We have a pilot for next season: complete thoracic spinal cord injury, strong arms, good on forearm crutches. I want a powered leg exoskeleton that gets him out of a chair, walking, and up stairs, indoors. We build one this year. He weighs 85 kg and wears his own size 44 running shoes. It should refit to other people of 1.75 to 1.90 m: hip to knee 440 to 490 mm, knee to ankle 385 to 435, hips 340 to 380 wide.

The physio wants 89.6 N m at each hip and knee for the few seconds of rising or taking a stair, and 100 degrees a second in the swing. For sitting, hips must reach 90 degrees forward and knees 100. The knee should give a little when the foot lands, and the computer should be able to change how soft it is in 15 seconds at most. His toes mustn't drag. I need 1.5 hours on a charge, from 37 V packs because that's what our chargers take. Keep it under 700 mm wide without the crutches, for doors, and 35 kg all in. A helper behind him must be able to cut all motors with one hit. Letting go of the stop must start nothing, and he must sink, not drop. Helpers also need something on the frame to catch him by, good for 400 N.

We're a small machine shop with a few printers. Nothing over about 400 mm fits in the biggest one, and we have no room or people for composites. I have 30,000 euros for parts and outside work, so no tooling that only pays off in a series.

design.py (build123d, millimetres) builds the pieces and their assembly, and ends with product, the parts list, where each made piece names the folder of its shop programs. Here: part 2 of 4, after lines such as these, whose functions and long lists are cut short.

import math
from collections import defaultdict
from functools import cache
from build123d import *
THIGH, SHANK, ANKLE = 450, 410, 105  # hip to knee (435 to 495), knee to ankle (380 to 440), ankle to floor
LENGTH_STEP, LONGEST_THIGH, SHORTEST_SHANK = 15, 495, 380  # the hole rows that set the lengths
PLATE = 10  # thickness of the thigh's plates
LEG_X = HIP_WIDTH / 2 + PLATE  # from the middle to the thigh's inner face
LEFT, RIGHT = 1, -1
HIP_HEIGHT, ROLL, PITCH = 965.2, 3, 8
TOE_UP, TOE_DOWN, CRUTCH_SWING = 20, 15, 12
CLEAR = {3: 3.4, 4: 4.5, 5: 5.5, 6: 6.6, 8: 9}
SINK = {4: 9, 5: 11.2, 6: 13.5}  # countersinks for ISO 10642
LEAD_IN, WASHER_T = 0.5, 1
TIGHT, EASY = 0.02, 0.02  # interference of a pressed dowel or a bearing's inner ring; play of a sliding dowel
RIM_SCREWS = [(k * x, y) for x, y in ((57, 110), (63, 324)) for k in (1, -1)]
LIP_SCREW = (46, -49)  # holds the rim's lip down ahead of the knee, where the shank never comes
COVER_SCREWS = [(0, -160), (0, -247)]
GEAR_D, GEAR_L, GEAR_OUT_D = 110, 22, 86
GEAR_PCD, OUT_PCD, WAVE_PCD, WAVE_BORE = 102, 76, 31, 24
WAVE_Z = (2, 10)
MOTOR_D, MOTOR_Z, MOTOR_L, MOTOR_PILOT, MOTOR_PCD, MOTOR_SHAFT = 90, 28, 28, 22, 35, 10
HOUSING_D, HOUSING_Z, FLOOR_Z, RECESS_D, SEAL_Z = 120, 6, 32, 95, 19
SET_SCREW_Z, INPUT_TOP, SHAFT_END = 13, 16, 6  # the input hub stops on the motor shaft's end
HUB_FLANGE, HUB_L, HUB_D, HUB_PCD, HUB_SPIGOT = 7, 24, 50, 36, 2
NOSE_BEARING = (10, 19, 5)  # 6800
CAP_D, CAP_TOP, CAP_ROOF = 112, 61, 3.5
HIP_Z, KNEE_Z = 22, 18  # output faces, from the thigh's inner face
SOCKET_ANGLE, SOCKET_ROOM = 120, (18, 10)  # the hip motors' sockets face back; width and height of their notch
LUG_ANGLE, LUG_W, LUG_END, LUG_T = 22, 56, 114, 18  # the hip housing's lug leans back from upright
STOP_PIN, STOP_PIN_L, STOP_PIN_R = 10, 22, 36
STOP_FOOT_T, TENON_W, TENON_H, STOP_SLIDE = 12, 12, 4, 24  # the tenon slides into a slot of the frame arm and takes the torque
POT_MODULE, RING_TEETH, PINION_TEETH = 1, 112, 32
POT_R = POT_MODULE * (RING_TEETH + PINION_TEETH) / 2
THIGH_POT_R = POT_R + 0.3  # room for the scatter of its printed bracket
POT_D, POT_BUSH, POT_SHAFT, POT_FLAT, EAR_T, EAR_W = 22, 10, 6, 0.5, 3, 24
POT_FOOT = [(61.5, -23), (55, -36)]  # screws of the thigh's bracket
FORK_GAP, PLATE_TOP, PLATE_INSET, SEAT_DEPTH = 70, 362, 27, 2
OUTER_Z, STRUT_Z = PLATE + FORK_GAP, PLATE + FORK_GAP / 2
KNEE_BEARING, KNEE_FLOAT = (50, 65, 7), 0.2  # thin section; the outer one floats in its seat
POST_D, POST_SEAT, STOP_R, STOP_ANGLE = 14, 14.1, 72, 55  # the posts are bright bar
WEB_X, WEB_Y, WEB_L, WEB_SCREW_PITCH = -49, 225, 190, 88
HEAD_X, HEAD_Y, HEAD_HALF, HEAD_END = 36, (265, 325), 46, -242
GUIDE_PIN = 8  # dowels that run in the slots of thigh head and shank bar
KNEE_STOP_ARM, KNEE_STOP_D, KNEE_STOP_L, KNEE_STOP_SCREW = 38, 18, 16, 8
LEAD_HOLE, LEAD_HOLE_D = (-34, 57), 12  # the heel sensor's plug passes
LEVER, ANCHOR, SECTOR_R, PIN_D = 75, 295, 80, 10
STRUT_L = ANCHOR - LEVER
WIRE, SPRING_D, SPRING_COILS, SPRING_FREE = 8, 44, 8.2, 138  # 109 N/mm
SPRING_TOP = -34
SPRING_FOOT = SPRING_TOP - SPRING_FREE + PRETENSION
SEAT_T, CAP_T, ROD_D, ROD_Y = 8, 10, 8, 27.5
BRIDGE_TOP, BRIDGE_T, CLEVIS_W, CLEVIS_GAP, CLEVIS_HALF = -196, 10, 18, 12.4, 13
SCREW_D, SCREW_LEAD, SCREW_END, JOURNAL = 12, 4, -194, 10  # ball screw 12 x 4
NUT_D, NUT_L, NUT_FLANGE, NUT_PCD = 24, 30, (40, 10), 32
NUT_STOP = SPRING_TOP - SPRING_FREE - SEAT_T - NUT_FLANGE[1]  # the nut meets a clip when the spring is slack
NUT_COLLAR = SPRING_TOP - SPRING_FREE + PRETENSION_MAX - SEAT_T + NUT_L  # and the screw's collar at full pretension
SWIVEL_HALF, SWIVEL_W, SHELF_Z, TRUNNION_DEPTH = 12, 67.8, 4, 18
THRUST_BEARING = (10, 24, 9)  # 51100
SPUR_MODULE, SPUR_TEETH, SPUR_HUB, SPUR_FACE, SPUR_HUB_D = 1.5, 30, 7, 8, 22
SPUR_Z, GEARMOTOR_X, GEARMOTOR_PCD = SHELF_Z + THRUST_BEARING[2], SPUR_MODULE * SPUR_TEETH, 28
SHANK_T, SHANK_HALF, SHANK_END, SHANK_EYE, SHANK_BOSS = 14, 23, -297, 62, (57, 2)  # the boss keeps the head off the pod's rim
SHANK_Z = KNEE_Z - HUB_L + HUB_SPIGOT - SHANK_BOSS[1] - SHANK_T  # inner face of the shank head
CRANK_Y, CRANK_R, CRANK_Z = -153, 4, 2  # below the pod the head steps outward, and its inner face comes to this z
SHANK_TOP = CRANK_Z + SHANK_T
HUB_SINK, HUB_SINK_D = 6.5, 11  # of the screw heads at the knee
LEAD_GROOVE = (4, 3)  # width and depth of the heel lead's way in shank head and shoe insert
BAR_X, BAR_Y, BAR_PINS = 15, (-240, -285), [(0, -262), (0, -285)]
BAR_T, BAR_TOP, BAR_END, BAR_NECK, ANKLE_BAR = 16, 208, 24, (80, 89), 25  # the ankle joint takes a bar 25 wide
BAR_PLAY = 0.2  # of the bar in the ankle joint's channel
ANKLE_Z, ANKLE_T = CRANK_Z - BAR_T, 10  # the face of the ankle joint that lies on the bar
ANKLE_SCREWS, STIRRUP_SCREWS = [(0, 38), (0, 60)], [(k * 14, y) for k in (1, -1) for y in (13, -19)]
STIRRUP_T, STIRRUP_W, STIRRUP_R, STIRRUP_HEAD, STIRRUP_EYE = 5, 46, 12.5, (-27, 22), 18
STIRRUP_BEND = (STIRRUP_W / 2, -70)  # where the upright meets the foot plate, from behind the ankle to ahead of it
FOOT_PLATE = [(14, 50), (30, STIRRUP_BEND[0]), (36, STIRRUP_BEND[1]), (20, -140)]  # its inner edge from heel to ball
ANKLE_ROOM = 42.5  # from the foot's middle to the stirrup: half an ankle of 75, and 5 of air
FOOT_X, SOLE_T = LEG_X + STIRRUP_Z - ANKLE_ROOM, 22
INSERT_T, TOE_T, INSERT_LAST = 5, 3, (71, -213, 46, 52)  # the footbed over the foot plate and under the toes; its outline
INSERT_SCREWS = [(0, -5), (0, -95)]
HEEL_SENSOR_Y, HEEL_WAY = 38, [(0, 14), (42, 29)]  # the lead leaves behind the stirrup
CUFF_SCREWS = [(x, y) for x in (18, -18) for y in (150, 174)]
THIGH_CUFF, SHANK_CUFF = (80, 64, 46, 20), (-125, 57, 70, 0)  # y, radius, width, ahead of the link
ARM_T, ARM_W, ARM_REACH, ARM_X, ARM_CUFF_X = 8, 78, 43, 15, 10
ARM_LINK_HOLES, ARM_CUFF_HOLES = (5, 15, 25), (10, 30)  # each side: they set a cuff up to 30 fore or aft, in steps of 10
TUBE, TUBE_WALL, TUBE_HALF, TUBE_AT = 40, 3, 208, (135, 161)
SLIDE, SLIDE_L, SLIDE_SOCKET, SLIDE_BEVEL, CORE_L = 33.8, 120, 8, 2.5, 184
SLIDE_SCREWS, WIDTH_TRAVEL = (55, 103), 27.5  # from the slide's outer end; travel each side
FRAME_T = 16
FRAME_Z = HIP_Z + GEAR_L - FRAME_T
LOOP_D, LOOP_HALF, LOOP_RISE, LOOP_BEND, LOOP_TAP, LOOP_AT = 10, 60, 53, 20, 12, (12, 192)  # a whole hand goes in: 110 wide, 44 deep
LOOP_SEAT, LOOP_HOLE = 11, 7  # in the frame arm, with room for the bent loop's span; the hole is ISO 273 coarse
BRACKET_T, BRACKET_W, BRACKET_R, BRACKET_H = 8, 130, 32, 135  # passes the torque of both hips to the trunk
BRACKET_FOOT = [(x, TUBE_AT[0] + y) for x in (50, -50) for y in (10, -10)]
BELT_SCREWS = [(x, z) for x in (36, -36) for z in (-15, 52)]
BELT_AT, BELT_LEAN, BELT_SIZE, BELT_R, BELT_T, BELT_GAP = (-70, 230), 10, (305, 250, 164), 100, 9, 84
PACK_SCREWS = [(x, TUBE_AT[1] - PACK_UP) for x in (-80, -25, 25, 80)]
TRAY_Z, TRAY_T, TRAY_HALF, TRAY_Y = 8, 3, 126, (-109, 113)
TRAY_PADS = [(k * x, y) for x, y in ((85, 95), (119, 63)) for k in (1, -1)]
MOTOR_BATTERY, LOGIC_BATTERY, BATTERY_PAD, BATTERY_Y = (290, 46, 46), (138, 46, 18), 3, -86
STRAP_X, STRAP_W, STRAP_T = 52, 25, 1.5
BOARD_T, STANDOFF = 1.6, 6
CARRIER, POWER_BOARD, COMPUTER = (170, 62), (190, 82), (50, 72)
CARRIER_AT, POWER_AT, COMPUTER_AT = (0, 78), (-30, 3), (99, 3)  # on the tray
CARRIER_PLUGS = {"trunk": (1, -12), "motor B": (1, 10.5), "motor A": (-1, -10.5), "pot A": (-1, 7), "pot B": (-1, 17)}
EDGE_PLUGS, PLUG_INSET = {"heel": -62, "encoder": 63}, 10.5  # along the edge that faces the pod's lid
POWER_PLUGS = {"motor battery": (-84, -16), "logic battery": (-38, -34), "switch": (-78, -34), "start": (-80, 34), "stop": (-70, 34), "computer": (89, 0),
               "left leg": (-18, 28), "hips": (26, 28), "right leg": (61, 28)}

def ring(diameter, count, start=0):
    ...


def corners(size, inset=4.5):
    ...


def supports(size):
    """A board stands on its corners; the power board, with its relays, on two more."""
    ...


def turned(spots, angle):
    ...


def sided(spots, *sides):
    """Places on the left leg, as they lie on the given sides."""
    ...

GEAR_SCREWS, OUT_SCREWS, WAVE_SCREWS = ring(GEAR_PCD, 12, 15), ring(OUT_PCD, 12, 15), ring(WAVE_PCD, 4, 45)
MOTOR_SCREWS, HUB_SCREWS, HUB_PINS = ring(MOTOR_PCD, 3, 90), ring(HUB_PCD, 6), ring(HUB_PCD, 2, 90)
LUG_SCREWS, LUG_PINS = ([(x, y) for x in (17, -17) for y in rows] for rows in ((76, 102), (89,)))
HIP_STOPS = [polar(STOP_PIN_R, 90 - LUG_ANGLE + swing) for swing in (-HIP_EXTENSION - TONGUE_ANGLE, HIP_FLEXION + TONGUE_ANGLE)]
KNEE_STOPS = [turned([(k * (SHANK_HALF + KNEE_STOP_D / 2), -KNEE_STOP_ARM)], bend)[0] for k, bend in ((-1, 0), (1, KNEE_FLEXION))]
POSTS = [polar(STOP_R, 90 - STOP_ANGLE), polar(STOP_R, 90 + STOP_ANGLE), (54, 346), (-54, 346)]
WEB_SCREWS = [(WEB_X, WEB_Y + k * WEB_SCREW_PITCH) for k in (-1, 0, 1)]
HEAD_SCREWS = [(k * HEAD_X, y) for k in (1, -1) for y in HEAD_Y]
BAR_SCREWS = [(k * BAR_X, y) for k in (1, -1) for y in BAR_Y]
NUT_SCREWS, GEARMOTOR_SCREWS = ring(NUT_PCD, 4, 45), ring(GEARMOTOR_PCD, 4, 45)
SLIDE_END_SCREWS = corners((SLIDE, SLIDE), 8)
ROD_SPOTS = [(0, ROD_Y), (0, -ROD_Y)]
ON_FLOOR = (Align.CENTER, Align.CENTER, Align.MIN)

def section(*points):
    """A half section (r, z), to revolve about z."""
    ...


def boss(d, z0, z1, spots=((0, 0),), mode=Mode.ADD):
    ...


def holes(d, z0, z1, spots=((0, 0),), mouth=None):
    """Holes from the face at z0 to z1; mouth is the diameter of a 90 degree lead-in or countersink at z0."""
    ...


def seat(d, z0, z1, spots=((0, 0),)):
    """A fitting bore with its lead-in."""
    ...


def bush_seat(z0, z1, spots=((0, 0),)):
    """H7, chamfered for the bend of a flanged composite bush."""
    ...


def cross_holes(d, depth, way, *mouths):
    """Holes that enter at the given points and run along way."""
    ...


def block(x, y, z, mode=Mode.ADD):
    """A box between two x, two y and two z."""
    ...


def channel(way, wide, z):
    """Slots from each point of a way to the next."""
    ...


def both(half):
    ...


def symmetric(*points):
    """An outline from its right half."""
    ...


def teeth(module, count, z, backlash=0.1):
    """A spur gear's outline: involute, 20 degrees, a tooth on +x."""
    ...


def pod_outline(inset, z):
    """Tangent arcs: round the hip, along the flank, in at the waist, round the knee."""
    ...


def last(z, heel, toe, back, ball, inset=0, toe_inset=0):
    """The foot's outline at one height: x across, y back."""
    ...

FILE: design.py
def cap_profile():
    """Half section of the lever cap: spigot, wall, roof and the journal of the outer knee bearing."""
    inner, journal, end = MOTOR_D / 2 + 1.25, (KNEE_BEARING[0] + TIGHT) / 2, OUTER_Z - KNEE_Z + KNEE_BEARING[2]
    spigot = RECESS_D / 2 - 0.02
    return [(inner, FLOOR_Z - 2), (spigot - 0.4, FLOOR_Z - 2), (spigot, FLOOR_Z - 1.6), (spigot, FLOOR_Z), (CAP_D / 2, FLOOR_Z), (CAP_D / 2, CAP_TOP),
            (journal + 2, CAP_TOP), (journal + 2, OUTER_Z - KNEE_Z), (journal, OUTER_Z - KNEE_Z), (journal, end - LEAD_IN), (journal - LEAD_IN, end),
            (journal - 6, end), (journal - 6, CAP_TOP - CAP_ROOF), (inner, CAP_TOP - CAP_ROOF)]


CAP_VENTS = ring(73, 6)


@cache
def make_lever_cap():
    with BuildPart() as cap:
        revolve(section(*cap_profile()), Axis.Z)
        holes(CLEAR[4], CAP_TOP, FLOOR_Z, GEAR_SCREWS)
        holes(8, CAP_TOP, CAP_TOP - 4.5, GEAR_SCREWS)
        holes(12, CAP_TOP, CAP_TOP - CAP_ROOF, CAP_VENTS)
        block(both(SOCKET_ROOM[0] / 2), (-CAP_D, 2 - MOTOR_D / 2), (MOTOR_Z, FLOOR_Z + SOCKET_ROOM[1]), Mode.SUBTRACT)  # for the motor's socket
    return cap.part


def hub_profile():
    """Half section of the output hub's blank."""
    tip, r, nose = POT_MODULE * (RING_TEETH + 2) / 2, (HUB_D + TIGHT) / 2, NOSE_BEARING
    return [(7, -HUB_L), (r - LEAD_IN, -HUB_L), (r, LEAD_IN - HUB_L), (r, -HUB_FLANGE - 1), (r + 2, -HUB_FLANGE - 1), (r + 2, -HUB_FLANGE), (tip, -HUB_FLANGE),
            (tip, 1.5), (GEAR_OUT_D / 2 + LEAD_IN, 1.5), (GEAR_OUT_D / 2, 1.5 - LEAD_IN), (GEAR_OUT_D / 2, 0), (nose[1] / 2 + LEAD_IN, 0), (nose[1] / 2, -LEAD_IN),
            (nose[1] / 2, -nose[2] - 0.3), (8, -nose[2] - 0.3), (8, -nose[2] - 2), (0, -nose[2] - 2), (0, -nose[2] - 5), (7, -nose[2] - 5)]


@cache
def make_output_hub():
    """Carries the next link; its toothed rim turns the potentiometers."""
    with BuildPart() as hub:
        revolve(section(*hub_profile()), Axis.Z)
        extrude(teeth(POT_MODULE, RING_TEETH, -HUB_L), 2 * HUB_L, mode=Mode.INTERSECT)
        holes(CLEAR[4], -HUB_FLANGE, 0, OUT_SCREWS)
        holes(8, -HUB_FLANGE, 4.3 - HUB_FLANGE, OUT_SCREWS)
        holes(6, -HUB_L, 18 - HUB_L, HUB_SCREWS)
        seat(5 - TIGHT, -HUB_L, 11 - HUB_L, HUB_PINS)
    return hub.part


def input_profile():
    """Half section of the input hub: nose, spigot for the wave generator, flange."""
    nose, spigot, bore = NOSE_BEARING[0] / 2, WAVE_BORE / 2 - 0.01, MOTOR_SHAFT / 2
    return [(0, -NOSE_BEARING[2]), (nose - LEAD_IN, -NOSE_BEARING[2]), (nose, LEAD_IN - NOSE_BEARING[2]), (nose, 0), (nose + 1.3, 0), (nose + 1.3, WAVE_Z[0]),
            (spigot - LEAD_IN, WAVE_Z[0]), (spigot, WAVE_Z[0] + LEAD_IN), (spigot, WAVE_Z[1]), (19.5, WAVE_Z[1]), (19.5, INPUT_TOP), (bore + LEAD_IN, INPUT_TOP),
            (bore, INPUT_TOP - LEAD_IN), (bore, SHAFT_END), (0, SHAFT_END)]


@cache
def make_input_hub():
    with BuildPart() as hub:
        revolve(section(*input_profile()), Axis.Z)
        holes(3, WAVE_Z[1], INPUT_TOP, WAVE_SCREWS)
        cross_holes(4, 17, (-1, 0, 0), (20, 0, SET_SCREW_Z))
    return hub.part


@cache
def make_stator():
    """Flange, bearing tube and winding of the flat motor, with its lead socket."""
    z, r = MOTOR_Z, MOTOR_D / 2
    with BuildPart() as stator:
        revolve(section((5.05, z - 2), (MOTOR_PILOT / 2, z - 2), (MOTOR_PILOT / 2, z), (r, z), (r, z + 5.5), (23, z + 5.5), (23, z + 10), (39, z + 8), (39, z + 23),
                        (23, z + 21), (23, z + 17), (13, z + 17), (13, z + 24), (5.05, z + 24)), Axis.Z)
        block(both(8), (-60, 2 - r), (z + 4.2, z + 5.5))
        block(both(8), (-60, -r - 2), (z + 5.5, z + 12.5))
        holes(5, z, z + 8, MOTOR_SCREWS)
    return stator.part


@cache
def make_rotor():
    """Magnet bell and shaft, with a flat for the set screw."""
    z, r, shaft = MOTOR_Z, MOTOR_D / 2, MOTOR_SHAFT / 2
    with BuildPart() as rotor:
        revolve(section((0, SHAFT_END), (shaft - LEAD_IN, SHAFT_END), (shaft, SHAFT_END + LEAD_IN), (shaft, z + 24.2), (11, z + 24.2), (11, z + 25.5), (39.6, z + 25.5), (39.6, z + 6.5),
                        (r, z + 6.5), (r, z + MOTOR_L - 2), (r - 2, z + MOTOR_L), (0, z + MOTOR_L)), Axis.Z)
        block((shaft - 1, shaft + 1), both(shaft), (5, INPUT_TOP + 1), Mode.SUBTRACT)
        holes(14, z + MOTOR_L, z + 25, ring(52, 6))
    return rotor.part


@cache
def make_flexspline():
    """Hat-shaped flexspline with the outer ring of the crossed roller bearing."""
    out, r = GEAR_OUT_D / 2 + 0.1, GEAR_D / 2
    with BuildPart() as flexspline:
        revolve(section((31.1, 1), (31.8, 1), (31.8, 10), (31.5, 11), (31.5, GEAR_L - 1), (out, GEAR_L - 1), (out, 15), (out + 3.5, 11.5), (out, 8), (out, 3),
                        (r - LEAD_IN, 3), (r, 3 + LEAD_IN), (r, GEAR_L - LEAD_IN), (r - LEAD_IN, GEAR_L), (47.9, GEAR_L), (47.9, GEAR_L - 1.15), (45.9, GEAR_L - 1.15),
                        (45.9, GEAR_L), (out, GEAR_L), (out, GEAR_L - 0.5), (31.1, GEAR_L - 0.5)), Axis.Z)
        holes(4, GEAR_L, GEAR_L - 14, GEAR_SCREWS)
    return flexspline.part


@cache
def make_circular_spline():
    """Circular spline with the inner ring and the rollers of the bearing."""
    r = GEAR_OUT_D / 2
    with BuildPart() as spline:
        revolve(section((31.9, 0), (32.9, 0), (32.9, 1.15), (34.9, 1.15), (34.9, 0), (r - LEAD_IN, 0), (r, LEAD_IN), (r, 8.05), (r + 3.45, 11.5), (r, 14.95),
                        (r, 19), (35, 19), (33, 10), (31.9, 10)), Axis.Z)
        holes(4, 0, 9, OUT_SCREWS)
    return spline.part


@cache
def make_wave_generator():
    with BuildPart() as wave:
        with BuildSketch(Plane.XY.offset(WAVE_Z[0])):
            Ellipse(31.02, 30.6)
        extrude(amount=WAVE_Z[1] - WAVE_Z[0])
        for z in WAVE_Z:  # its thin ball bearing
            revolve(section((24.5, z - 1.5), (29, z - 1.5), (29, z + 1.5), (24.5, z + 1.5)), Axis.Z, mode=Mode.SUBTRACT)
        holes(WAVE_BORE, *WAVE_Z)
        holes(CLEAR[3], *WAVE_Z, WAVE_SCREWS)
    return wave.part


@cache
def make_pot_case():
    """z = 0 is its mounting face."""
    with BuildPart() as case:
        boss(POT_D, 0, 19)
        boss(POT_BUSH, -8.5, 0)
        block((-4, 4), (-8, -2), (19, 23))
        holes(POT_SHAFT + 0.06, -9, 12)
    return case.part


@cache
def make_pot_shaft():
    with BuildPart() as shaft:
        boss(POT_SHAFT, 1.5 - HOUSING_Z - EAR_T - HUB_FLANGE, 11.9)
        block((POT_SHAFT / 2 - POT_FLAT, POT_SHAFT), both(POT_SHAFT), (-20, -HOUSING_Z - EAR_T), Mode.SUBTRACT)
    return shaft.part


PINION_BORE, PINION_TIP = POT_SHAFT + EASY, POT_MODULE * (PINION_TEETH + 2) / 2


@cache
def make_pot_pinion():
    with BuildPart() as pinion:
        extrude(teeth(POT_MODULE, PINION_TEETH, 0), HUB_FLANGE)
        seat(PINION_BORE, HUB_FLANGE, 0)
        cross_holes(3, PINION_TIP, (-1, 0, 0), (PINION_TIP + 1, 0, HUB_FLANGE / 2))  # the set screw bears on the shaft's flat
    return pinion.part


@cache
def make_pot_bracket():
    """Stands on the inner plate and holds the potentiometer that reads shank against thigh."""
    top = KNEE_Z + HOUSING_Z
    with BuildPart() as bracket:
        with BuildSketch(Plane.XY.offset(PLATE)):
            with BuildLine():
                CenterArc((POT_R, 0), 11, 0, 180)
                Polyline((POT_R - 11, 0), (50, -34), (50, -41), (59, -43), (POT_R + 11, -8), (POT_R + 11, 0))
            make_face()
            Circle(HOUSING_D / 2 + 0.8, mode=Mode.SUBTRACT)
        extrude(amount=top + EAR_T - PLATE)
        holes(POT_MODULE * (PINION_TEETH + 5), PLATE, top, [(THIGH_POT_R, 0)])
        holes(POT_BUSH + 0.2, top, top + EAR_T, [(THIGH_POT_R, 0)])
        holes(4, PLATE, PLATE + 12, POT_FOOT)
    return bracket.part



def web_seat(z):
    with BuildSketch(Plane.XY.offset(z)) as slot:
        with Locations((WEB_X, WEB_Y)):
            RectangleRounded(PLATE + 0.1, WEB_L + 8, 3.5)
    return slot.sketch


def cuff_arm_screws(cuff):
    y = cuff[0] + ARM_REACH
    return [(ARM_X, y), (-ARM_X, y)]


@cache
def make_inner_plate():
    bore, wide = KNEE_BEARING[1:]
    with BuildPart() as plate:
        with BuildSketch() as outline:
            add(pod_outline(PLATE_INSET, 0))
            with Locations((0, PLATE_TOP + 100)):
                Rectangle(200, 200, mode=Mode.SUBTRACT)
            fillet(outline.vertices().group_by(Axis.Y)[-1], 10)
        extrude(amount=PLATE)
        with BuildSketch(Plane.XY.offset(PLATE)):  # pockets that save weight
            for x, y, w, h in ((0, 90, 62, 44), (7, 217, 88, 72), (42, 139, 24, 62), (29, 295, 30, 40), (-27, 295, 26, 40)):
                with Locations((x, y)):
                    RectangleRounded(w, h, 8)
        extrude(amount=3 - PLATE, mode=Mode.SUBTRACT)
        seat(bore, PLATE, PLATE - wide)
        holes(bore - 4, 0, PLATE)
        bush_seat(PLATE, 0, [(0, ANCHOR)])
        seat(POST_SEAT, PLATE, PLATE - SEAT_DEPTH, POSTS)
        extrude(web_seat(PLATE), -SEAT_DEPTH, mode=Mode.SUBTRACT)
        holes(CLEAR[6], 0, PLATE, POSTS + WEB_SCREWS, SINK[6])
        holes(6, 0, PLATE, HEAD_SCREWS)
        holes(KNEE_STOP_SCREW, 0, PLATE, sided(KNEE_STOPS, LEFT, RIGHT))
        seat(GUIDE_PIN - TIGHT, 0, PLATE, [(0, y) for y in HEAD_Y])
        holes(5, 0, PLATE, CUFF_SCREWS + cuff_arm_screws(THIGH_CUFF))
        holes(4, 0, PLATE, RIM_SCREWS + sided([LIP_SCREW], LEFT, RIGHT))
        holes(3.3, 0, PLATE, POT_FOOT)
        holes(6.5, 0, 3.5, POT_FOOT)
        holes(LEAD_HOLE_D, 0, PLATE, [LEAD_HOLE])
    return plate.part


@cache
def make_outer_plate():
    bore, wide = KNEE_BEARING[1:]
    top = OUTER_Z + PLATE
    with BuildPart() as plate:
        with BuildSketch(Plane.XY.offset(OUTER_Z)) as outline:
            Polygon(*symmetric((27, -46), (72, 36), (58, 116), (58, 305), (66, 330), (66, PLATE_TOP)), align=None)
            fillet(outline.vertices().group_by(Axis.Y)[0], 44)
            fillet(outline.vertices().filter_by(lambda v: v.Y > 20), 14)
            for window in (((42, 52), (36, 128), (-36, 128), (-42, 52)), ((44, 142), (44, 200), (-34, 200), (-34, 142)), ((44, 214), (44, 272), (-34, 272), (-34, 214))):
                with BuildSketch(mode=Mode.SUBTRACT) as cut:
                    Polygon(*window, align=None)
                    fillet(cut.vertices(), 10)
        extrude(amount=PLATE)
        seat(bore, OUTER_Z, OUTER_Z + wide + KNEE_FLOAT)
        holes(bore - 4, OUTER_Z, top)
        bush_seat(OUTER_Z, top, [(0, ANCHOR)])
        seat(POST_SEAT, OUTER_Z, OUTER_Z + SEAT_DEPTH, POSTS)
        extrude(web_seat(OUTER_Z), SEAT_DEPTH, mode=Mode.SUBTRACT)
        holes(CLEAR[6], top, OUTER_Z, POSTS + WEB_SCREWS, SINK[6])
    return plate.part


POST_L = FORK_GAP + 2 * SEAT_DEPTH
TAPPED_DEPTH = 19  # of the M6 holes in posts and web


def post_profile():
    r = POST_D / 2
    return [(0, 0), (r - LEAD_IN, 0), (r, LEAD_IN), (r, POST_L - LEAD_IN), (r - LEAD_IN, POST_L), (0, POST_L)]


@cache
def make_post():
    with BuildPart() as post:
        revolve(section(*post_profile()), Axis.Z)
        holes(6, 0, TAPPED_DEPTH)
        holes(6, POST_L, POST_L - TAPPED_DEPTH)
    return post.part


@cache
def make_web():
    """Closes the fork to a box and carries the leg's board: x along the thigh, y across the fork."""
    with BuildPart() as web:
        with BuildSketch():
            Rectangle(WEB_L, POST_L)
            with GridLocations(80, 0, 2, 1):
                RectangleRounded(60, 50, 10, mode=Mode.SUBTRACT)
        extrude(amount=PLATE)
        holes(3, PLATE, 0, corners(CARRIER))
        for k in (1, -1):
            cross_holes(6, TAPPED_DEPTH, (0, -k, 0), *[(y - WEB_Y, k * POST_L / 2, PLATE / 2) for _, y in WEB_SCREWS])
    return web.part


def hub_seat(back, face):
    """The end of a link that goes on an output hub."""
    seat(HUB_D + 0.05, face, face - HUB_SPIGOT)
    holes(CLEAR[6], back, face, HUB_SCREWS)
    seat(5 + EASY, face - HUB_SPIGOT, back, HUB_PINS)


def length_row(x, first, count, thick):
    """Two rows of holes and the guide slot between them, from y = first upward."""
    holes(CLEAR[6], 0, thick, [(k * x, first + n * LENGTH_STEP) for k in (1, -1) for n in range(count)])
    with BuildSketch() as slot:
        with Locations((0, first + (count - 1) * LENGTH_STEP / 2)):
            SlotCenterToCenter((count - 1) * LENGTH_STEP, GUIDE_PIN + 0.1, rotation=90)
    extrude(slot.sketch, thick, mode=Mode.SUBTRACT)


@cache
def make_thigh_head():
    """y = 0 is the hip."""
    with BuildPart() as head:
        with BuildSketch() as outline:
            Circle(HEAD_HALF)
            with Locations((0, HEAD_END / 2)):
                Rectangle(2 * HEAD_HALF, -HEAD_END)
            fillet(outline.vertices().group_by(Axis.Y)[0], 10)
            with Locations((0, -68)):
                RectangleRounded(44, 50, 14, mode=Mode.SUBTRACT)
            for k in (1, -1):
                with Locations((k * 18, -170)):
                    SlotOverall(120, 14, rotation=90, mode=Mode.SUBTRACT)
        extrude(amount=PLATE)
        hub_seat(0, PLATE)
        length_row(HEAD_X, HEAD_Y[0] - LONGEST_THIGH, 9, PLATE)
        seat(STOP_PIN - TIGHT, PLATE, 0, sided(HIP_STOPS, LEFT, RIGHT))
    return head.part


def stop_profile():
    bore, r = CLEAR[KNEE_STOP_SCREW] / 2, KNEE_STOP_D / 2
    return [(bore, 0), (r - LEAD_IN, 0), (r, LEAD_IN), (r, KNEE_STOP_L), (bore, KNEE_STOP_L)]


@cache
def make_knee_stop():
    """The shank head meets one when the knee is straight, and one when it is fully bent."""
    with BuildPart() as stop:
        revolve(section(*stop_profile()), Axis.Z)
    return stop.part


# Spring strut

@cache
def make_swivel():
    with BuildPart() as swivel:
        with BuildSketch(Plane.XY.offset(SHELF_Z)) as shelf:
            RectangleRounded(32, SWIVEL_W, 4)
            with Locations((GEARMOTOR_X / 2, 0)):
                SlotCenterToCenter(GEARMOTOR_X, 39)
                Rectangle(GEARMOTOR_X, 39)
            with Locations((-26, 0)):
                Rectangle(20, 60, mode=Mode.SUBTRACT)
            fillet(shelf.vertices().filter_by(lambda v: abs(v.X - 16) < 0.01 and abs(v.Y) < 20), 7)
        extrude(amount=SWIVEL_HALF - SHELF_Z)
        with BuildSketch(Plane.XY.offset(-SWIVEL_HALF)):
            RectangleRounded(32, SWIVEL_W, 4)
        extrude(amount=SWIVEL_HALF + SHELF_Z)
        seat(THRUST_BEARING[1] + 1, SWIVEL_HALF, SHELF_Z)
        bush_seat(-SWIVEL_HALF, SHELF_Z)
        seat(20, SHELF_Z, SWIVEL_HALF, [(GEARMOTOR_X, 0)])
        screws = [(GEARMOTOR_X + x, y) for x, y in GEARMOTOR_SCREWS]
        holes(CLEAR[3], SWIVEL_HALF, SHELF_Z, screws)
        holes(6, SWIVEL_HALF, SWIVEL_HALF - 3.2, screws)
        for k in (1, -1):
            cross_holes(PIN_D - TIGHT, TRUNNION_DEPTH, (0, -k, 0), (0, k * SWIVEL_W / 2, 0))
    return swivel.part


def yoke_outline(z):
    """Round the spring and both tie rods."""
    with BuildSketch(Plane.XY.offset(z)) as yoke:
        Circle(SPRING_D / 2 + 1)
        RectangleRounded(17, 2 * ROD_Y + 12, 4)
        fillet(yoke.vertices().filter_by(lambda v: abs(v.X) > 8 and 15 < abs(v.Y) < 23), 6)
    return yoke.sketch


@cache
def make_spring_cap():
    with BuildPart() as cap:
        extrude(yoke_outline(0), CAP_T)
        boss(SPRING_D - 2 * WIRE - 0.8, -4, 0)
        seat(SCREW_D + 2, CAP_T, -4)
        holes(CLEAR[6], CAP_T, 0, ROD_SPOTS)
    return cap.part


@cache
def make_spring_seat():
    """On the ball nut; its forks run on the tie rods and keep the nut from turning."""
    with BuildPart() as spring_seat:
        extrude(yoke_outline(0), SEAT_T)
        with BuildSketch():
            with Locations(*[(0, math.copysign(ROD_Y + 6, y)) for _, y in ROD_SPOTS]):
                SlotCenterToCenter(12, ROD_D + 0.2, rotation=90)
        extrude(amount=SEAT_T, mode=Mode.SUBTRACT)
        seat(NUT_D + 0.05, 0, SEAT_T)
        holes(4, 0, SEAT_T, NUT_SCREWS)
    return spring_seat.part


@cache
def make_clevis():
    """Lies flat: x across the fork, y up the strut, the pin at the origin."""
    top = BRIDGE_TOP + STRUT_L
    with BuildPart() as clevis:
        with BuildSketch() as outline:
            Polygon(*symmetric((CLEVIS_HALF, -9.5), (CLEVIS_HALF, top - BRIDGE_T), (ROD_Y + 6, top - BRIDGE_T), (ROD_Y + 6, top)), align=None)
            fillet(outline.vertices().filter_by(lambda v: abs(v.X) == CLEVIS_HALF and v.Y > 0), 4)
            RectangleRounded(CLEVIS_GAP, 2 * (top - BRIDGE_T) + 1, 3.2, mode=Mode.SUBTRACT)
        extrude(amount=CLEVIS_W / 2, both=True)
        cross_holes(PIN_D, 2 * CLEVIS_HALF, (1, 0, 0), (-CLEVIS_HALF, 0, 0))
        cross_holes(6, BRIDGE_T, (0, -1, 0), *[(y, top, 0) for _, y in ROD_SPOTS])
    return clevis.part


ROD_L, ROD_THREADS = SPRING_TOP - BRIDGE_TOP, (BRIDGE_T, CAP_T + 9)
TOMMY_D, TOMMY_Z = 3, ROD_L - 20  # a cross hole by which the rod is tightened


def rod_profile():
    """Half section of a tie rod: M6 at both ends, each with a relief."""
    r, (low, high) = ROD_D / 2, ROD_THREADS
    return [(0, -low), (2.3, -low), (3, 0.7 - low), (3, -2), (2.3, -2), (2.3, 0), (r, 0), (r, ROD_L), (2.3, ROD_L), (2.3, ROD_L + 2), (3, ROD_L + 2),
            (3, ROD_L + high - 0.7), (2.3, ROD_L + high), (0, ROD_L + high)]


@cache
def make_tie_rod():
    with BuildPart() as rod:
        revolve(section(*rod_profile()), Axis.Z)
        cross_holes(TOMMY_D, ROD_D, (-1, 0, 0), (ROD_D / 2, 0, TOMMY_Z))
    return rod.part


CLIP_Z = -CLEVIS_HALF - 1.15


def pin_profile(stock=0):
    """Half section of the lever pin; stock is what the shank keeps for grinding."""
    r = PIN_D / 2 - 0.01 + stock
    return [(0, CLIP_Z - 2.5), (r - LEAD_IN, CLIP_Z - 2.5), (r, CLIP_Z - 2), (r, CLIP_Z - 0.05), (4, CLIP_Z - 0.05), (4, CLIP_Z + 1.05), (r, CLIP_Z + 1.05),
            (r, CLEVIS_HALF), (7, CLEVIS_HALF), (7, CLEVIS_HALF + 2.5), (0, CLEVIS_HALF + 2.5)]


@cache
def make_lever_pin():
    with BuildPart() as pin:
        revolve(section(*pin_profile()), Axis.Z)
    return pin.part


@cache
def make_knee_spring():
    """Oil-tempered SiCr wire (EN 10270-2), stress-relieved, ground at the ends, shot-peened and preset."""
    with BuildPart() as spring:
        boss(SPRING_D, 0, SPRING_TOP - SPRING_FOOT)
        holes(SPRING_D - 2 * WIRE, 0, SPRING_TOP - SPRING_FOOT)
    return spring.part


def spur_profile():
    hub, tip, top = SPUR_HUB_D / 2, SPUR_MODULE * (SPUR_TEETH + 2) / 2, SPUR_HUB + SPUR_FACE
    return [(JOURNAL / 2 + LEAD_IN, 0), (hub, 0), (hub, SPUR_HUB), (tip, SPUR_HUB), (tip, top), (JOURNAL / 2, top), (JOURNAL / 2, LEAD_IN)]


@cache
def make_spur_gear():
    with BuildPart() as gear:
        revolve(section(*spur_profile()), Axis.Z)
        extrude(teeth(SPUR_MODULE, SPUR_TEETH, 0), SPUR_HUB + SPUR_FACE, mode=Mode.INTERSECT)
        cross_holes(4, 8, (-1, 0, 0), (SPUR_HUB_D / 2 + 0.5, 0, SPUR_HUB / 2))
    return gear.part


SPUR_TOP = SPUR_Z + SPUR_HUB + SPUR_FACE
SCREW_TOP = SPUR_TOP + 12  # two thin nuts, locked against each other, set the end play


@cache
def make_ball_screw():
    shoulder, r = -SWIVEL_HALF - 1.05, JOURNAL / 2
    with BuildPart() as screw:
        revolve(section((0, SCREW_END), (r - LEAD_IN, SCREW_END), (r, SCREW_END + LEAD_IN), (r, NUT_STOP - 1.05), (4, NUT_STOP - 1.05), (4, NUT_STOP), (SCREW_D / 2, NUT_STOP),
                        (SCREW_D / 2, NUT_COLLAR), (9, NUT_COLLAR), (9, NUT_COLLAR + 4), (SCREW_D / 2, NUT_COLLAR + 4),
                        (SCREW_D / 2, shoulder), (r, shoulder), (r, SCREW_TOP - LEAD_IN), (r - LEAD_IN, SCREW_TOP), (0, SCREW_TOP)), Axis.Z)
        block((r - 1, r + 1), both(r), (SPUR_Z + 0.5, SPUR_Z + SPUR_HUB - 0.5), Mode.SUBTRACT)
    return screw.part


@cache
def make_ball_nut():
    """z = 0 is the flange's seat."""
    with BuildPart() as nut:
        boss(NUT_FLANGE[0], -NUT_FLANGE[1], 0)
        block(both(NUT_FLANGE[0]), both(15), (-NUT_FLANGE[1], 0), Mode.INTERSECT)
        boss(NUT_D, 0, NUT_L)
        holes(SCREW_D, -NUT_FLANGE[1], NUT_L)
        holes(CLEAR[4], -NUT_FLANGE[1], 0, NUT_SCREWS + ring(NUT_PCD, 2))
    return nut.part


@cache
def make_gearmotor():
    """z = 0 is the gearbox's face."""
    with BuildPart() as motor:
        revolve(section((5.04, 2.5), (10, 2.5), (10, 0), (18, 0), (18, -40), (17, -40), (17, -94), (15, -94), (15, -108), (0, -108), (0, -12), (5.04, -12)), Axis.Z)
        block((-6, 6), both(4), (-113, -108))
        holes(3, 0, -7, GEARMOTOR_SCREWS)
    return motor.part


@cache
def make_gearmotor_shaft():
    with BuildPart() as shaft:
        boss(JOURNAL, -11.9, SPUR_TOP - SHELF_Z)
        block((JOURNAL / 2 - 1, JOURNAL), both(JOURNAL), (SPUR_Z - SHELF_Z - 1, SPUR_TOP), Mode.SUBTRACT)
    return shaft.part


# Shank and foot

CRANK_CORNERS = [(CRANK_Y, SHANK_Z + SHANK_T), (CRANK_Y - SHANK_T, CRANK_Z)]  # y and z of the two hollow corners


@cache
def make_shank_head():
    """y = 0 is the knee. It passes inside the pod, then steps outward, so that the ankle joint clears the wearer's ankle."""
    face, step = SHANK_Z + SHANK_T, CRANK_Y - SHANK_T
    with BuildPart() as head:
        with BuildSketch(Plane.XY.offset(SHANK_Z)) as outline:
            Circle(SHANK_EYE / 2)
            with Locations((0, SHANK_END / 2)):
                Rectangle(2 * SHANK_HALF, -SHANK_END)
            fillet(outline.vertices().filter_by(lambda v: v.Y < -1), 10)
        extrude(amount=SHANK_TOP - SHANK_Z)
        with BuildSketch(Plane.YZ) as side:
            Polygon((SHANK_EYE, SHANK_Z), (SHANK_EYE, face), (CRANK_Y, face), (CRANK_Y, SHANK_TOP), (SHANK_END, SHANK_TOP), (SHANK_END, CRANK_Z),
                    (step, CRANK_Z), (step, SHANK_Z), align=None)
            for corner in CRANK_CORNERS:
                fillet(side.vertices().sort_by_distance(corner)[0], CRANK_R)
        extrude(amount=SHANK_EYE, both=True, mode=Mode.INTERSECT)
        boss(SHANK_BOSS[0], face, face + SHANK_BOSS[1])
        hub_seat(SHANK_Z, face + SHANK_BOSS[1])
        holes(HUB_SINK_D, SHANK_Z, SHANK_Z + HUB_SINK, HUB_SCREWS)
        extrude(channel([(0, -SHANK_EYE / 2), (0, step - 1)], LEAD_GROOVE[0], SHANK_Z), LEAD_GROOVE[1], mode=Mode.SUBTRACT)
        holes(6, CRANK_Z, SHANK_TOP, BAR_SCREWS)
        seat(GUIDE_PIN - TIGHT, CRANK_Z, SHANK_TOP, BAR_PINS)
        holes(5, SHANK_Z, face, cuff_arm_screws(SHANK_CUFF))
        holes(4, SHANK_TOP, SHANK_TOP - 11, COVER_SCREWS)
    return head.part


@cache
def make_shank_bar():
    """y = 0 is the ankle."""
    neck = (ANKLE_BAR - BAR_PLAY) / 2
    with BuildPart() as bar:
        with BuildSketch() as outline:
            Polygon(*symmetric((neck, BAR_END), (neck, BAR_NECK[0]), (SHANK_HALF, BAR_NECK[1]), (SHANK_HALF, BAR_TOP)), align=None)
            fillet(outline.vertices().filter_by(lambda v: v.Y < BAR_TOP), 9)
            fillet(outline.vertices().group_by(Axis.Y)[-1], 5)
        extrude(amount=BAR_T)
        length_row(BAR_X, SHORTEST_SHANK + BAR_Y[1], 8, BAR_T)
        holes(6, 0, BAR_T, ANKLE_SCREWS)
    return bar.part


@cache
def make_cuff_arm():
    """Two rows of holes set the cuff fore and aft; the upper row stays in reach on the built leg. y = 0 is the cuff."""
    half = ARM_LINK_HOLES[-1] + 7
    with BuildPart() as arm:
        with BuildSketch() as outline:
            Polygon(*symmetric((ARM_W / 2, -11), (ARM_W / 2, 11), (half, 24), (half, ARM_REACH + 8)), align=None)
            fillet(outline.vertices(), 6)
        extrude(amount=ARM_T)
        holes(CLEAR[5], ARM_T, 0, [(k * x, 0) for x in ARM_CUFF_HOLES for k in (1, -1)], SINK[5])
        holes(CLEAR[5], 0, ARM_T, [(k * x, ARM_REACH) for x in ARM_LINK_HOLES for k in (1, -1)])
    return arm.part


ANKLE_PIVOT, ANKLE_PIN = 12, (16, 6)  # the pivot; radius and diameter of the pin that ends the ankle's swing


@cache
def make_ankle_upper():
    """Channel for the bar, pivot, and the two spring cartridges; z = 0 lies on the bar."""
    half = ANKLE_BAR / 2 + 3
    with BuildPart() as upper:
        with BuildSketch() as outline:
            Polygon(*symmetric((19, -22), (23, 10), (23, 30), (half, 42), (half, 71)), align=None)
            fillet(outline.vertices(), 6)
        extrude(amount=-ANKLE_T)
        for k in (1, -1):
            block((k * ANKLE_BAR / 2, k * half), (BAR_END + 21, 65), (0, 3))
            with Locations(Pos(k * 19, 26, -ANKLE_T / 2) * Rot(90, 0, 0)):
                Cylinder(4.5, 36)
        boss(ANKLE_PIVOT, -ANKLE_T, -2 * ANKLE_T - 0.1)
        boss(STIRRUP_EYE - 1, -2 * ANKLE_T - 0.1, -2 * ANKLE_T - 4)
        boss(ANKLE_PIN[1], -ANKLE_T, -ANKLE_T - 5, [(0, ANKLE_PIN[0])])
        holes(CLEAR[6], -ANKLE_T, 0, ANKLE_SCREWS, SINK[6])
    return upper.part

@cache
def make_ankle_lower(side):
    top, low = -ANKLE_T - 0.1, -2 * ANKLE_T
    with BuildPart() as lower:
        with BuildSketch(Plane.XY.offset(top)):
            with Locations((0, sum(STIRRUP_HEAD) / 2)):
                RectangleRounded(STIRRUP_W, STIRRUP_HEAD[1] - STIRRUP_HEAD[0], 8)
        extrude(amount=low - top)
        holes(ANKLE_PIVOT + 0.06, top, low)
        with BuildSketch(Plane.XY.offset(top)):
            SlotArc(CenterArc((0, 0), ANKLE_PIN[0], 90 - (TOE_DOWN if side == LEFT else TOE_UP), TOE_UP + TOE_DOWN, mode=Mode.PRIVATE), ANKLE_PIN[1] + 0.02)
        extrude(amount=-5.5, mode=Mode.SUBTRACT)
        holes(5, low, top, STIRRUP_SCREWS)
    return lower.part


# Stirrup and insert are built about the foot: z up from the floor, x outward on the left, y back from the ankle
BEND_X, BEND_Z = ANKLE_ROOM - STIRRUP_R, SOLE_T + STIRRUP_T + STIRRUP_R  # the axis of the stirrup's bend


def foot_plate():
    """The stirrup's sole, from the heel to the ball of the foot, up to where the bend begins."""
    heel, *_, ball = FOOT_PLATE
    back, front = STIRRUP_BEND
    with BuildSketch(Plane.XY.offset(SOLE_T)) as plate:
        Polygon(*[(-x, y) for x, y in FOOT_PLATE], ball, (ball[0], front), (BEND_X, front), (BEND_X, back), heel, align=None)
        fillet(plate.vertices().filter_by(lambda v: v.X < BEND_X - 1), 9)
    return plate.sketch


def stirrup_upright():
    (low, high), half = STIRRUP_HEAD, STIRRUP_W / 2
    back, front = STIRRUP_BEND
    with BuildSketch(Plane.YZ.offset(ANKLE_ROOM)) as upright:
        Polygon((front, BEND_Z), (back, BEND_Z), (half, ANKLE + high), (-half, ANKLE + high), (-half, ANKLE + low), (front, BEND_Z + 14), align=None)
        fillet(upright.vertices().filter_by(lambda v: v.Y > BEND_Z), 8)
        with Locations((0, ANKLE)):
            Circle(STIRRUP_EYE / 2, mode=Mode.SUBTRACT)  # the pivot's head lies in it
    return upright.sketch


@cache
def make_left_stirrup():
    """Upright and foot plate in one: it takes the wearer's weight on the ball of the foot to the ankle joint."""
    with BuildPart() as stirrup:
        extrude(foot_plate(), STIRRUP_T, dir=(0, 0, 1))
        with BuildSketch(Plane.YZ.offset(BEND_X)):
            with Locations((sum(STIRRUP_BEND) / 2, SOLE_T + STIRRUP_T / 2)):
                Rectangle(STIRRUP_BEND[0] - STIRRUP_BEND[1], STIRRUP_T)
        revolve(axis=Axis((BEND_X, 0, BEND_Z), (0, -1, 0)), revolution_arc=90)
        extrude(stirrup_upright(), STIRRUP_T, dir=(1, 0, 0))
        with Locations(Plane.YZ.offset(ANKLE_ROOM).location * Pos(0, ANKLE)):
            holes(CLEAR[5], 0, STIRRUP_T, STIRRUP_SCREWS, SINK[5])
        holes(4, SOLE_T, SOLE_T + STIRRUP_T, INSERT_SCREWS)
    return stirrup.part


@cache
def make_right_stirrup():
    with BuildPart() as stirrup:
        add(mirror(make_left_stirrup(), Plane.YZ, mode=Mode.PRIVATE))
    return stirrup.part


INSERT_TOP = SOLE_T + STIRRUP_T + INSERT_T


@cache
def make_shoe_insert():
    """Footbed on either stirrup's foot plate, with a heel cup; it is thin and springy under the toes."""
    ball = FOOT_PLATE[-1][1]
    with BuildPart() as insert:
        extrude(last(SOLE_T, *INSERT_LAST, 6, 8), 26, dir=(0, 0, 1))
        extrude(last(INSERT_TOP, *INSERT_LAST, 8.5, 8), 26, dir=(0, 0, 1), mode=Mode.SUBTRACT)
        with BuildSketch(Plane.YZ):
            Polygon((-250, SOLE_T + TOE_T), (ball - 35, SOLE_T + TOE_T), (ball + 20, INSERT_TOP), (35, INSERT_TOP), (48, 49), (-250, 49), align=None)
        extrude(amount=70, both=True, mode=Mode.SUBTRACT)
        with BuildSketch(Plane.XY.offset(SOLE_T)):  # the foot plate's bed
            Polygon(*symmetric(*[(x + 0.5, y + math.copysign(0.5, y)) for x, y in reversed(FOOT_PLATE)]), align=None)
        extrude(amount=STIRRUP_T, dir=(0, 0, 1), mode=Mode.SUBTRACT)
        with BuildSketch(Plane.XZ.offset(-STIRRUP_BEND[0] - 1)):  # and the bend's
            with Locations((0, BEND_Z)):
                Rectangle(4 * ANKLE_ROOM, 4 * STIRRUP_R)
                SlotOverall(2 * ANKLE_ROOM - 1, 2 * STIRRUP_R, mode=Mode.SUBTRACT)
                with Locations((ANKLE_ROOM, 0), (-ANKLE_ROOM, 0)):
                    Rectangle(12, 4 * STIRRUP_R)
        extrude(amount=STIRRUP_BEND[0] - STIRRUP_BEND[1] + 2, mode=Mode.SUBTRACT)
        extrude(channel(sided(HEEL_WAY[1:], RIGHT) + HEEL_WAY, LEAD_GROOVE[0], INSERT_TOP), -LEAD_GROOVE[1], mode=Mode.SUBTRACT)
        holes(CLEAR[4], INSERT_TOP, SOLE_T, INSERT_SCREWS, SINK[4])
    return insert.part


@cache
def make_heel_sensor():
    with BuildPart() as sensor:
        boss(18, 0, 0.5)
        block(both(3.5), (-26, 0), (0, 0.5))
    return sensor.part



def lug_spots(spots):
    return turned(spots, -LUG_ANGLE)


LOOP_ENDS = [(LOOP_AT[0], LOOP_AT[1] + k * LOOP_HALF) for k in (1, -1)]


@cache
def make_left_frame_arm():
    """From the hip up to the grab loop and back to the cross tube; x back, y up, z outward."""
    (x, y), start = TUBE_AT, HOUSING_D / 2 + 4
    with BuildPart() as arm:
        with BuildSketch() as outline:
            Polygon(*lug_spots([(-LUG_W / 2, start), (LUG_W / 2, start)]), (x + 26, y - 28), (x + 26, y + 26), (48, y + 34), (28, 266), (-3, 266), align=None)
            fillet(outline.vertices(), 9)
            with BuildSketch(mode=Mode.SUBTRACT) as window:
                Polygon((30, 126), (74, 108), (104, 132), (104, 172), (26, 176), align=None)  # leaves width for the loop's lower screw
                fillet(window.vertices(), 10)
        extrude(amount=FRAME_T)
        with BuildSketch():
            with Locations(TUBE_AT):
                RectangleRounded(SLIDE + 0.1, SLIDE + 0.1, 3.5)
        extrude(amount=SLIDE_SOCKET, mode=Mode.SUBTRACT)
        holes(CLEAR[6], 0, FRAME_T, [(x + i, y + j) for i, j in SLIDE_END_SCREWS])
        extrude(channel(lug_spots([(0, start - TENON_W), (0, LUG_END + STOP_SLIDE)]), TENON_W + 0.05, 0), TENON_H, mode=Mode.SUBTRACT)  # for the hip stop
        holes(CLEAR[6], 0, FRAME_T, lug_spots(LUG_SCREWS))
        seat(GUIDE_PIN - TIGHT, FRAME_T, 0, lug_spots(LUG_PINS))
        holes(LOOP_HOLE, 0, FRAME_T, LOOP_ENDS)
        holes(LOOP_SEAT, FRAME_T, FRAME_T - 4, LOOP_ENDS)
    return arm.part


@cache
def make_right_frame_arm():
    with BuildPart() as arm:
        add(mirror(make_left_frame_arm(), Plane.YZ, mode=Mode.PRIVATE))
    return arm.part


SLIDE_X = LEG_X + FRAME_Z + SLIDE_SOCKET  # from the middle to the slide's outer end


@cache
def make_width_slide():
    """Runs in the cross tube and sets the hip width; x = 0 is its outer end."""
    with BuildPart() as slide:
        block((-SLIDE_L, 0), both(SLIDE / 2), both(SLIDE / 2))
        chamfer(slide.edges().filter_by(Plane.XY), SLIDE_BEVEL)
        holes(8, -SLIDE, SLIDE, [(-x, 0) for x in SLIDE_SCREWS])
        cross_holes(6, TAPPED_DEPTH, (-1, 0, 0), *[(0, y, z) for y, z in SLIDE_END_SCREWS])
    return slide.part


@cache
def make_cross_tube():
    with BuildPart() as tube:
        with BuildSketch(Plane.YZ):
            RectangleRounded(TUBE, TUBE, TUBE_WALL + 0.5)
            RectangleRounded(TUBE - 2 * TUBE_WALL, TUBE - 2 * TUBE_WALL, 0.5, mode=Mode.SUBTRACT)
        extrude(amount=TUBE_HALF, both=True)
        with BuildSketch():  # slots underneath for the slides' screws
            with Locations(*[(k * (SLIDE_X - x + WIDTH_TRAVEL / 2), 0) for k in (1, -1) for x in SLIDE_SCREWS]):
                SlotCenterToCenter(WIDTH_TRAVEL, CLEAR[8])
        extrude(amount=-TUBE, mode=Mode.SUBTRACT)
        holes(CLEAR[5], TUBE / 2, -TUBE / 2, [(x, y - TUBE_AT[0]) for x, y in BRACKET_FOOT])
        cross_holes(CLEAR[5], TUBE, (0, -1, 0), *[(x, TUBE / 2, 0) for x, _ in PACK_SCREWS])
    return tube.part


@cache
def make_tube_core():
    """Fills the tube's middle, so that the bolts of bracket and backpack don't crush it."""
    with BuildPart() as core:
        block(both(CORE_L / 2), both(SLIDE / 2), both(SLIDE / 2))
        chamfer(core.edges(), 1)
        holes(24, -SLIDE, SLIDE)
        holes(CLEAR[6], -SLIDE, SLIDE, [(x, y - TUBE_AT[0]) for x, y in BRACKET_FOOT])
        cross_holes(CLEAR[6], TUBE, (0, -1, 0), *[(x, TUBE / 2, 0) for x, _ in PACK_SCREWS])
    return core.part


@cache
def make_grab_loop():
    """A handhold for the helpers; z = 0 is its ends."""
    across, up = LOOP_HALF - LOOP_BEND, LOOP_RISE - LOOP_BEND  # centres of the two bends
    with BuildPart() as loop:
        with BuildLine(Plane.YZ) as path:
            Line((LOOP_HALF, 0), (LOOP_HALF, up))
            CenterArc((across, up), LOOP_BEND, 0, 90)
            Line((across, LOOP_RISE), (-across, LOOP_RISE))
            CenterArc((-across, up), LOOP_BEND, 90, 90)
            Line((-LOOP_HALF, up), (-LOOP_HALF, 0))
        with BuildSketch():
            with Locations((0, LOOP_HALF)):
                Circle(LOOP_D / 2)
        sweep(path=path.line)
        holes(6, 0, LOOP_TAP, [(0, LOOP_HALF), (0, -LOOP_HALF)])
    return loop.part


BRACKET_Z = TUBE_AT[1] + TUBE / 2
BELT_BACK = Pos(0, *BELT_AT) * Rot(BELT_LEAN, 0, 0) * Pos(0, BELT_SIZE[1] / 2, 0)
BRACKET_RISE = (BRACKET_Z - BELT_BACK.position.Z) / math.cos(math.radians(BELT_LEAN))  # along the belt's back to the tube's top


@cache
def make_back_bracket():
    """Joins the orthosis to the cross tube."""
    t, end = BRACKET_T, TUBE_AT[0] + TUBE / 2 - 1
    on_belt = lambda y, z: tuple((BELT_BACK * Pos(0, y, z)).position)[1:]
    heel = on_belt(0, BRACKET_RISE)
    crook = (heel[0] + t * math.tan(math.radians(45 - BELT_LEAN / 2)), heel[1] + t)
    with BuildPart() as bracket:
        with BuildSketch(Plane.YZ) as side:
            Polygon(heel, (end, BRACKET_Z), (end, BRACKET_Z + t), crook, on_belt(t, BRACKET_RISE + BRACKET_H), on_belt(0, BRACKET_RISE + BRACKET_H), align=None)
            fillet(side.vertices().sort_by_distance(heel)[0], BRACKET_R + t)
            fillet(side.vertices().sort_by_distance(crook)[0], BRACKET_R)
        extrude(amount=BRACKET_W / 2, both=True)
        holes(CLEAR[5], BRACKET_Z, BRACKET_Z + t, BRACKET_FOOT)
        with Locations(*[BELT_BACK * Pos(x, 0, z) * Rot(-90, 0, 0) for x, z in BELT_SCREWS]):
            Cylinder(CLEAR[5] / 2, 2 * t + 2, mode=Mode.SUBTRACT)
    return bracket.part


# Inside the backpack and the boards

def board_spots(size, at):
    return [(at[0] + x, at[1] + y) for x, y in supports(size)]


TRAY_TAPS = board_spots(CARRIER, CARRIER_AT) + board_spots(POWER_BOARD, POWER_AT) + board_spots(COMPUTER, COMPUTER_AT)
STRAP_SLOT_Y = BATTERY_Y + MOTOR_BATTERY[1] / 2 + 2


@cache
def make_tray():
    with BuildPart() as tray:
        with BuildSketch():
            with Locations((0, sum(TRAY_Y) / 2)):
                RectangleRounded(2 * TRAY_HALF, TRAY_Y[1] - TRAY_Y[0], 6)
            with Locations((STRAP_X, STRAP_SLOT_Y), (-STRAP_X, STRAP_SLOT_Y)):
                SlotOverall(STRAP_W + 5, 4, mode=Mode.SUBTRACT)
            with Locations(CARRIER_AT):
                RectangleRounded(CARRIER[0] - 24, CARRIER[1] - 24, 8, mode=Mode.SUBTRACT)
        extrude(amount=TRAY_T)
        holes(CLEAR[5], 0, TRAY_T, PACK_SCREWS)
        holes(4, 0, TRAY_T, TRAY_PADS)
        holes(3, 0, TRAY_T, TRAY_TAPS)
    return tray.part


@cache
def make_battery_pad():
    with BuildPart() as pad:
        with BuildSketch():
            RectangleRounded(2 * TRAY_HALF - 12, MOTOR_BATTERY[1] - 2, 4)
        extrude(amount=BATTERY_PAD)
    return pad.part


@cache
def make_battery(size):
    with BuildPart() as battery:
        Box(*size, align=ON_FLOOR)
        fillet(battery.edges().filter_by(Axis.X), 2)
        block((size[0] / 2, size[0] / 2 + 10), both(8), (size[2] / 2 - 4, size[2] / 2 + 4))
    return battery.part


@cache
def make_battery_strap():
    """Round both batteries and the tray's edge; z = 0 is the back of the tray."""
    high = TRAY_T + BATTERY_PAD + MOTOR_BATTERY[2] + LOGIC_BATTERY[2]
    with BuildPart() as strap:
        with BuildSketch(Plane.YZ):
            with Locations((0, high / 2)):
                RectangleRounded(MOTOR_BATTERY[1] + 2 * STRAP_T, high + 2 * STRAP_T, STRAP_T)
                Rectangle(MOTOR_BATTERY[1], high, mode=Mode.SUBTRACT)
        extrude(amount=STRAP_W / 2, both=True)
    return strap.part


def bare_board(size):
    with BuildPart() as board:
        with BuildSketch():
            RectangleRounded(*size, 2)
        extrude(amount=BOARD_T)
        holes(3.2, 0, BOARD_T, supports(size))
    return board.part


@cache
def make_carrier_board():
    pegs = [(CARRIER_PLUGS[name], span) for name, span in (("trunk", 7.7), ("motor A", 10.7), ("motor B", 10.7))]  # of the Micro-Fit 3.0 sockets
    with BuildPart() as board:
        add(bare_board(CARRIER))
        holes(3, 0, BOARD_T, [(end * (CARRIER[0] / 2 - PLUG_INSET + 5.82), y + k * span / 2) for (end, y), span in pegs for k in (1, -1)])
    return board.part


@cache
def make_power_board():
    x, y = POWER_PLUGS["logic battery"]
    with BuildPart() as board:
        add(bare_board(POWER_BOARD))
        holes(2.7, 0, BOARD_T, [(x + k * 2.5, y) for k in (1, -1)])  # pins of the XT30 plug
    return board.part


@cache
def make_computer():
    with BuildPart() as computer:
        add(bare_board(COMPUTER))
        block((-18, 18), (-10, 15), (BOARD_T, BOARD_T + 5))
        block((-14, 14), (-24, -18), (BOARD_T, BOARD_T + 7))
        block(both(6), (27, 36), (BOARD_T, BOARD_T + 6))
    return computer.part


@cache
def make_module(wide, long, rows):
    """A plug-in board on two pin rows that run along y; z = 0 is the carrier's face."""
    with BuildPart() as module:
        block(both(wide / 2), both(long / 2), (8.5, 8.5 + BOARD_T))
        for k in (1, -1):
            block((k * rows / 2 - 1.27, k * rows / 2 + 1.27), both(long / 2 - 6), (0, 8.5))
        block(both(wide / 4), (-long / 3, 0), (8.5 + BOARD_T, 12))
        block(both(wide / 5), (long / 6, long / 2 - 2), (8.5 + BOARD_T, 13))
    return module.part


BALL_ROW = (57.5, 3.6)  # pitch circle and ball of the knee bearing


@cache
def make_knee_inner_ring():
    with BuildPart() as race:
        boss(BALL_ROW[0] - 0.1, 0, KNEE_BEARING[2])
        with Locations((0, 0, KNEE_BEARING[2] / 2)):
            Torus(BALL_ROW[0] / 2, BALL_ROW[1] / 2 - 0.03)
        holes(KNEE_BEARING[0], 0, KNEE_BEARING[2])
    return race.part


@cache
def make_knee_outer_ring():
    with BuildPart() as race:
        add(make_ring(BALL_ROW[0], *KNEE_BEARING[1:]))
        with Locations((0, 0, KNEE_BEARING[2] / 2)):
            Torus(BALL_ROW[0] / 2, BALL_ROW[1] / 2, mode=Mode.SUBTRACT)
    return race.part


@cache
def make_stop_button():
    """Collar and threaded barrel; z = 0 is the panel's face."""
    with BuildPart() as button:
        boss(20, 0, 5)
        boss(16, -9.5, 0)
    return button.part


@cache
def make_stop_contacts():
    """Coupling, two contact blocks and their solder tabs; they go on from behind."""
    with BuildPart() as contacts:
        block(both(10), both(10), (-15.5, -9.5))
        block(both(8.65), both(8.9), (-28, -15.5))
        with Locations((0, 0, -31)), GridLocations(8.8, 13.3, 2, 2):
            Box(2.8, 0.5, 6)
    return contacts.part


@cache
def make_stop_nut():
    with BuildPart() as nut:
        boss(20, 0, 4)
        holes(16, 0, 4)
        holes(2, 0, 4, ring(20, 12))
    return nut.part


@cache
def make_stop_head():
    with BuildPart() as head:
        boss(14, 5, 13)
        boss(30, 13, 27)
        fillet(head.edges().group_by(Axis.Z)[-1], 7)
    return head.part


@cache
def make_rocker():
    with BuildPart() as rocker:
        block(both(10.5), both(7.5), (0, 2))
        block(both(8.3), both(5), (2, 4))
        block(both(9.5), both(6.35), (-12.5, 0))
        with BuildSketch(Plane.XZ):  # snap wedges
            Polygon(*symmetric((9.5, -1.6), (10.2, -2.4), (9.5, -8)), align=None)
        extrude(amount=3, both=True)
        for x in (0, 7):
            block((x - 0.4, x + 0.4), both(2.4), (-20, -12.5))
    return rocker.part


@cache
def make_push_button():
    with BuildPart() as button:
        boss(14, 0, 1.5)
        boss(9, 1.5, 3.5)
        boss(12, -14, 0)
    return button.part


@cache
def make_lamp():
    with BuildPart() as lamp:
        boss(5.8, 0, 1)
        boss(5, 1, 8.6)
        fillet(lamp.edges().group_by(Axis.Z)[-1], 2.4)
        for k in (1, -1):
            block((k, k * 1.5), both(0.25), (-4, 0))
    return lamp.part


@cache
def make_charging_socket():
    """Its neck lies between the halves of the crutch's box; z = 0 is the box's underside."""
    with BuildPart() as socket:
        boss(4.4, -1, 16)
        boss(7, -1, 0)
        boss(6.5, 15.2, 18)
        holes(2.5, -1, 8)
    return socket.part


@cache
def make_cable_tie(long, wide, r):
    """Drawn shut round a room of these sizes, with its head toward +y."""
    with BuildPart() as tie:
        with BuildSketch():
            RectangleRounded(long + 2.4, wide + 2.4, r + 1.2)
            with Locations((0, wide / 2 + 2.5)):
                Rectangle(5, 4)
            RectangleRounded(long, wide, r, mode=Mode.SUBTRACT)
        extrude(amount=1.8, both=True)
    return tie.part


@cache
def make_slab(size):
    with BuildPart() as slab:
        Box(*size)
    return slab.part


# Standard parts

HEADS = {"ISO4762": {3: (5.5, 3), 4: (7, 4), 5: (8.5, 5), 6: (10, 6), 8: (13, 8)},
         "ISO7380": {3: (5.7, 1.65), 4: (7.6, 2.2), 5: (9.5, 2.75), 6: (10.5, 3.3), 8: (14, 4.4)},
         "ISO10642": {4: (8.96, 2.48), 5: (11.2, 3.1), 6: (13.44, 3.72)}, "TAPPING": {2.9: (5.5, 2.4)}}


@cache
def make_screw(standard, d, length):
    r, shank = d / 2, [(0, -length), (d * 0.4, -length), (d / 2, d * 0.1 - length)]
    head, high = HEADS[standard][d] if standard in HEADS else (d, 0)
    shape, top, key = {"ISO4762": ([(r, 0), (head / 2, 0), (head / 2, high * 0.9), (head * 0.45, high)], high, 0.8),
                       "ISO7380": ([(r, 0), (head / 2, 0), (head / 2, high * 0.15), (head * 0.42, high * 0.55), (head * 0.22, high)], high, 0.62),
                       "TAPPING": ([(r, 0), (head / 2, 0), (head / 2, high * 0.58), (head * 0.33, high)], high, 0.7),
                       "ISO10642": ([(r, -high), (head / 2, 0)], 0, 0.62), "ISO4026": ([(r, 0)], 0, 0.5)}[standard]
    with BuildPart() as screw:
        revolve(section(*shank, *shape, (0, top)), Axis.Z)
        with BuildSketch(Plane.XY.offset(top)):
            RegularPolygon(key * d / 2, 6, major_radius=False)
        extrude(amount=-0.4 * d, mode=Mode.SUBTRACT)
    return screw.part


@cache
def make_nut(d, flats, high):
    with BuildPart() as nut:
        with BuildSketch():
            RegularPolygon(flats / 2, 6, major_radius=False)
            Circle(d / 2, mode=Mode.SUBTRACT)
        extrude(amount=high)
    return nut.part


@cache
def make_lock_nut(d, flats, high, top):
    with BuildPart() as nut:
        add(make_nut(d, flats, high))
        revolve(section((d / 2, high), (0.47 * flats, high), (0.4 * flats, top), (d / 2, top)), Axis.Z)
    return nut.part


@cache
def make_ring(bore, outside, high):
    """A washer, bearing ring, seal or insert, from z = 0 up."""
    with BuildPart() as plain:
        boss(outside, 0, high)
        holes(bore, 0, high)
    return plain.part


@cache
def make_insert(d, length):
    with BuildPart() as insert:
        boss(d + 1, -length, 0)
        holes(d, -length, 0)
    return insert.part


@cache
def make_dowel(d, length):
    with BuildPart() as dowel:
        boss(d, 0, length)
        chamfer(dowel.edges().filter_by(GeomType.CIRCLE), d / 10)
    return dowel.part


@cache
def make_bush(bore, length):
    """Flanged plain bush; z = 0 is under the flange."""
    with BuildPart() as bush:
        boss(bore + 2, 1 - length, 0)
        boss(bore + 8, 0, 1)
        holes(bore + 0.05, -length, 1)
    return bush.part


@cache
def make_o_ring(bore, cord):
    with BuildPart() as o_ring:
        Torus((bore + cord) / 2, cord / 2)
    return o_ring.part


@cache
def make_clip():
    with BuildPart() as clip:
        boss(16, 0, 1)
        holes(8, 0, 1)
        block((0, 9), both(3.5), (0, 1), Mode.SUBTRACT)
    return clip.part


@cache
def make_standoff():
    with BuildPart() as standoff:
        add(make_nut(3, 5.5, STANDOFF))
        boss(3, -6, 1)
    return standoff.part



def turn(angle):
    return Rot(0, 0, angle)


def outward(side):
    """From the wearer's axes to a leg's: z outward, y up, and x back on the left, forward on the right."""
    return Plane((0, 0, 0), x_dir=(0, side, 0), z_dir=(side, 0, 0)).location


STANCE = Pos(0, 0, HIP_HEIGHT) * Rot(0, -ROLL, 0)
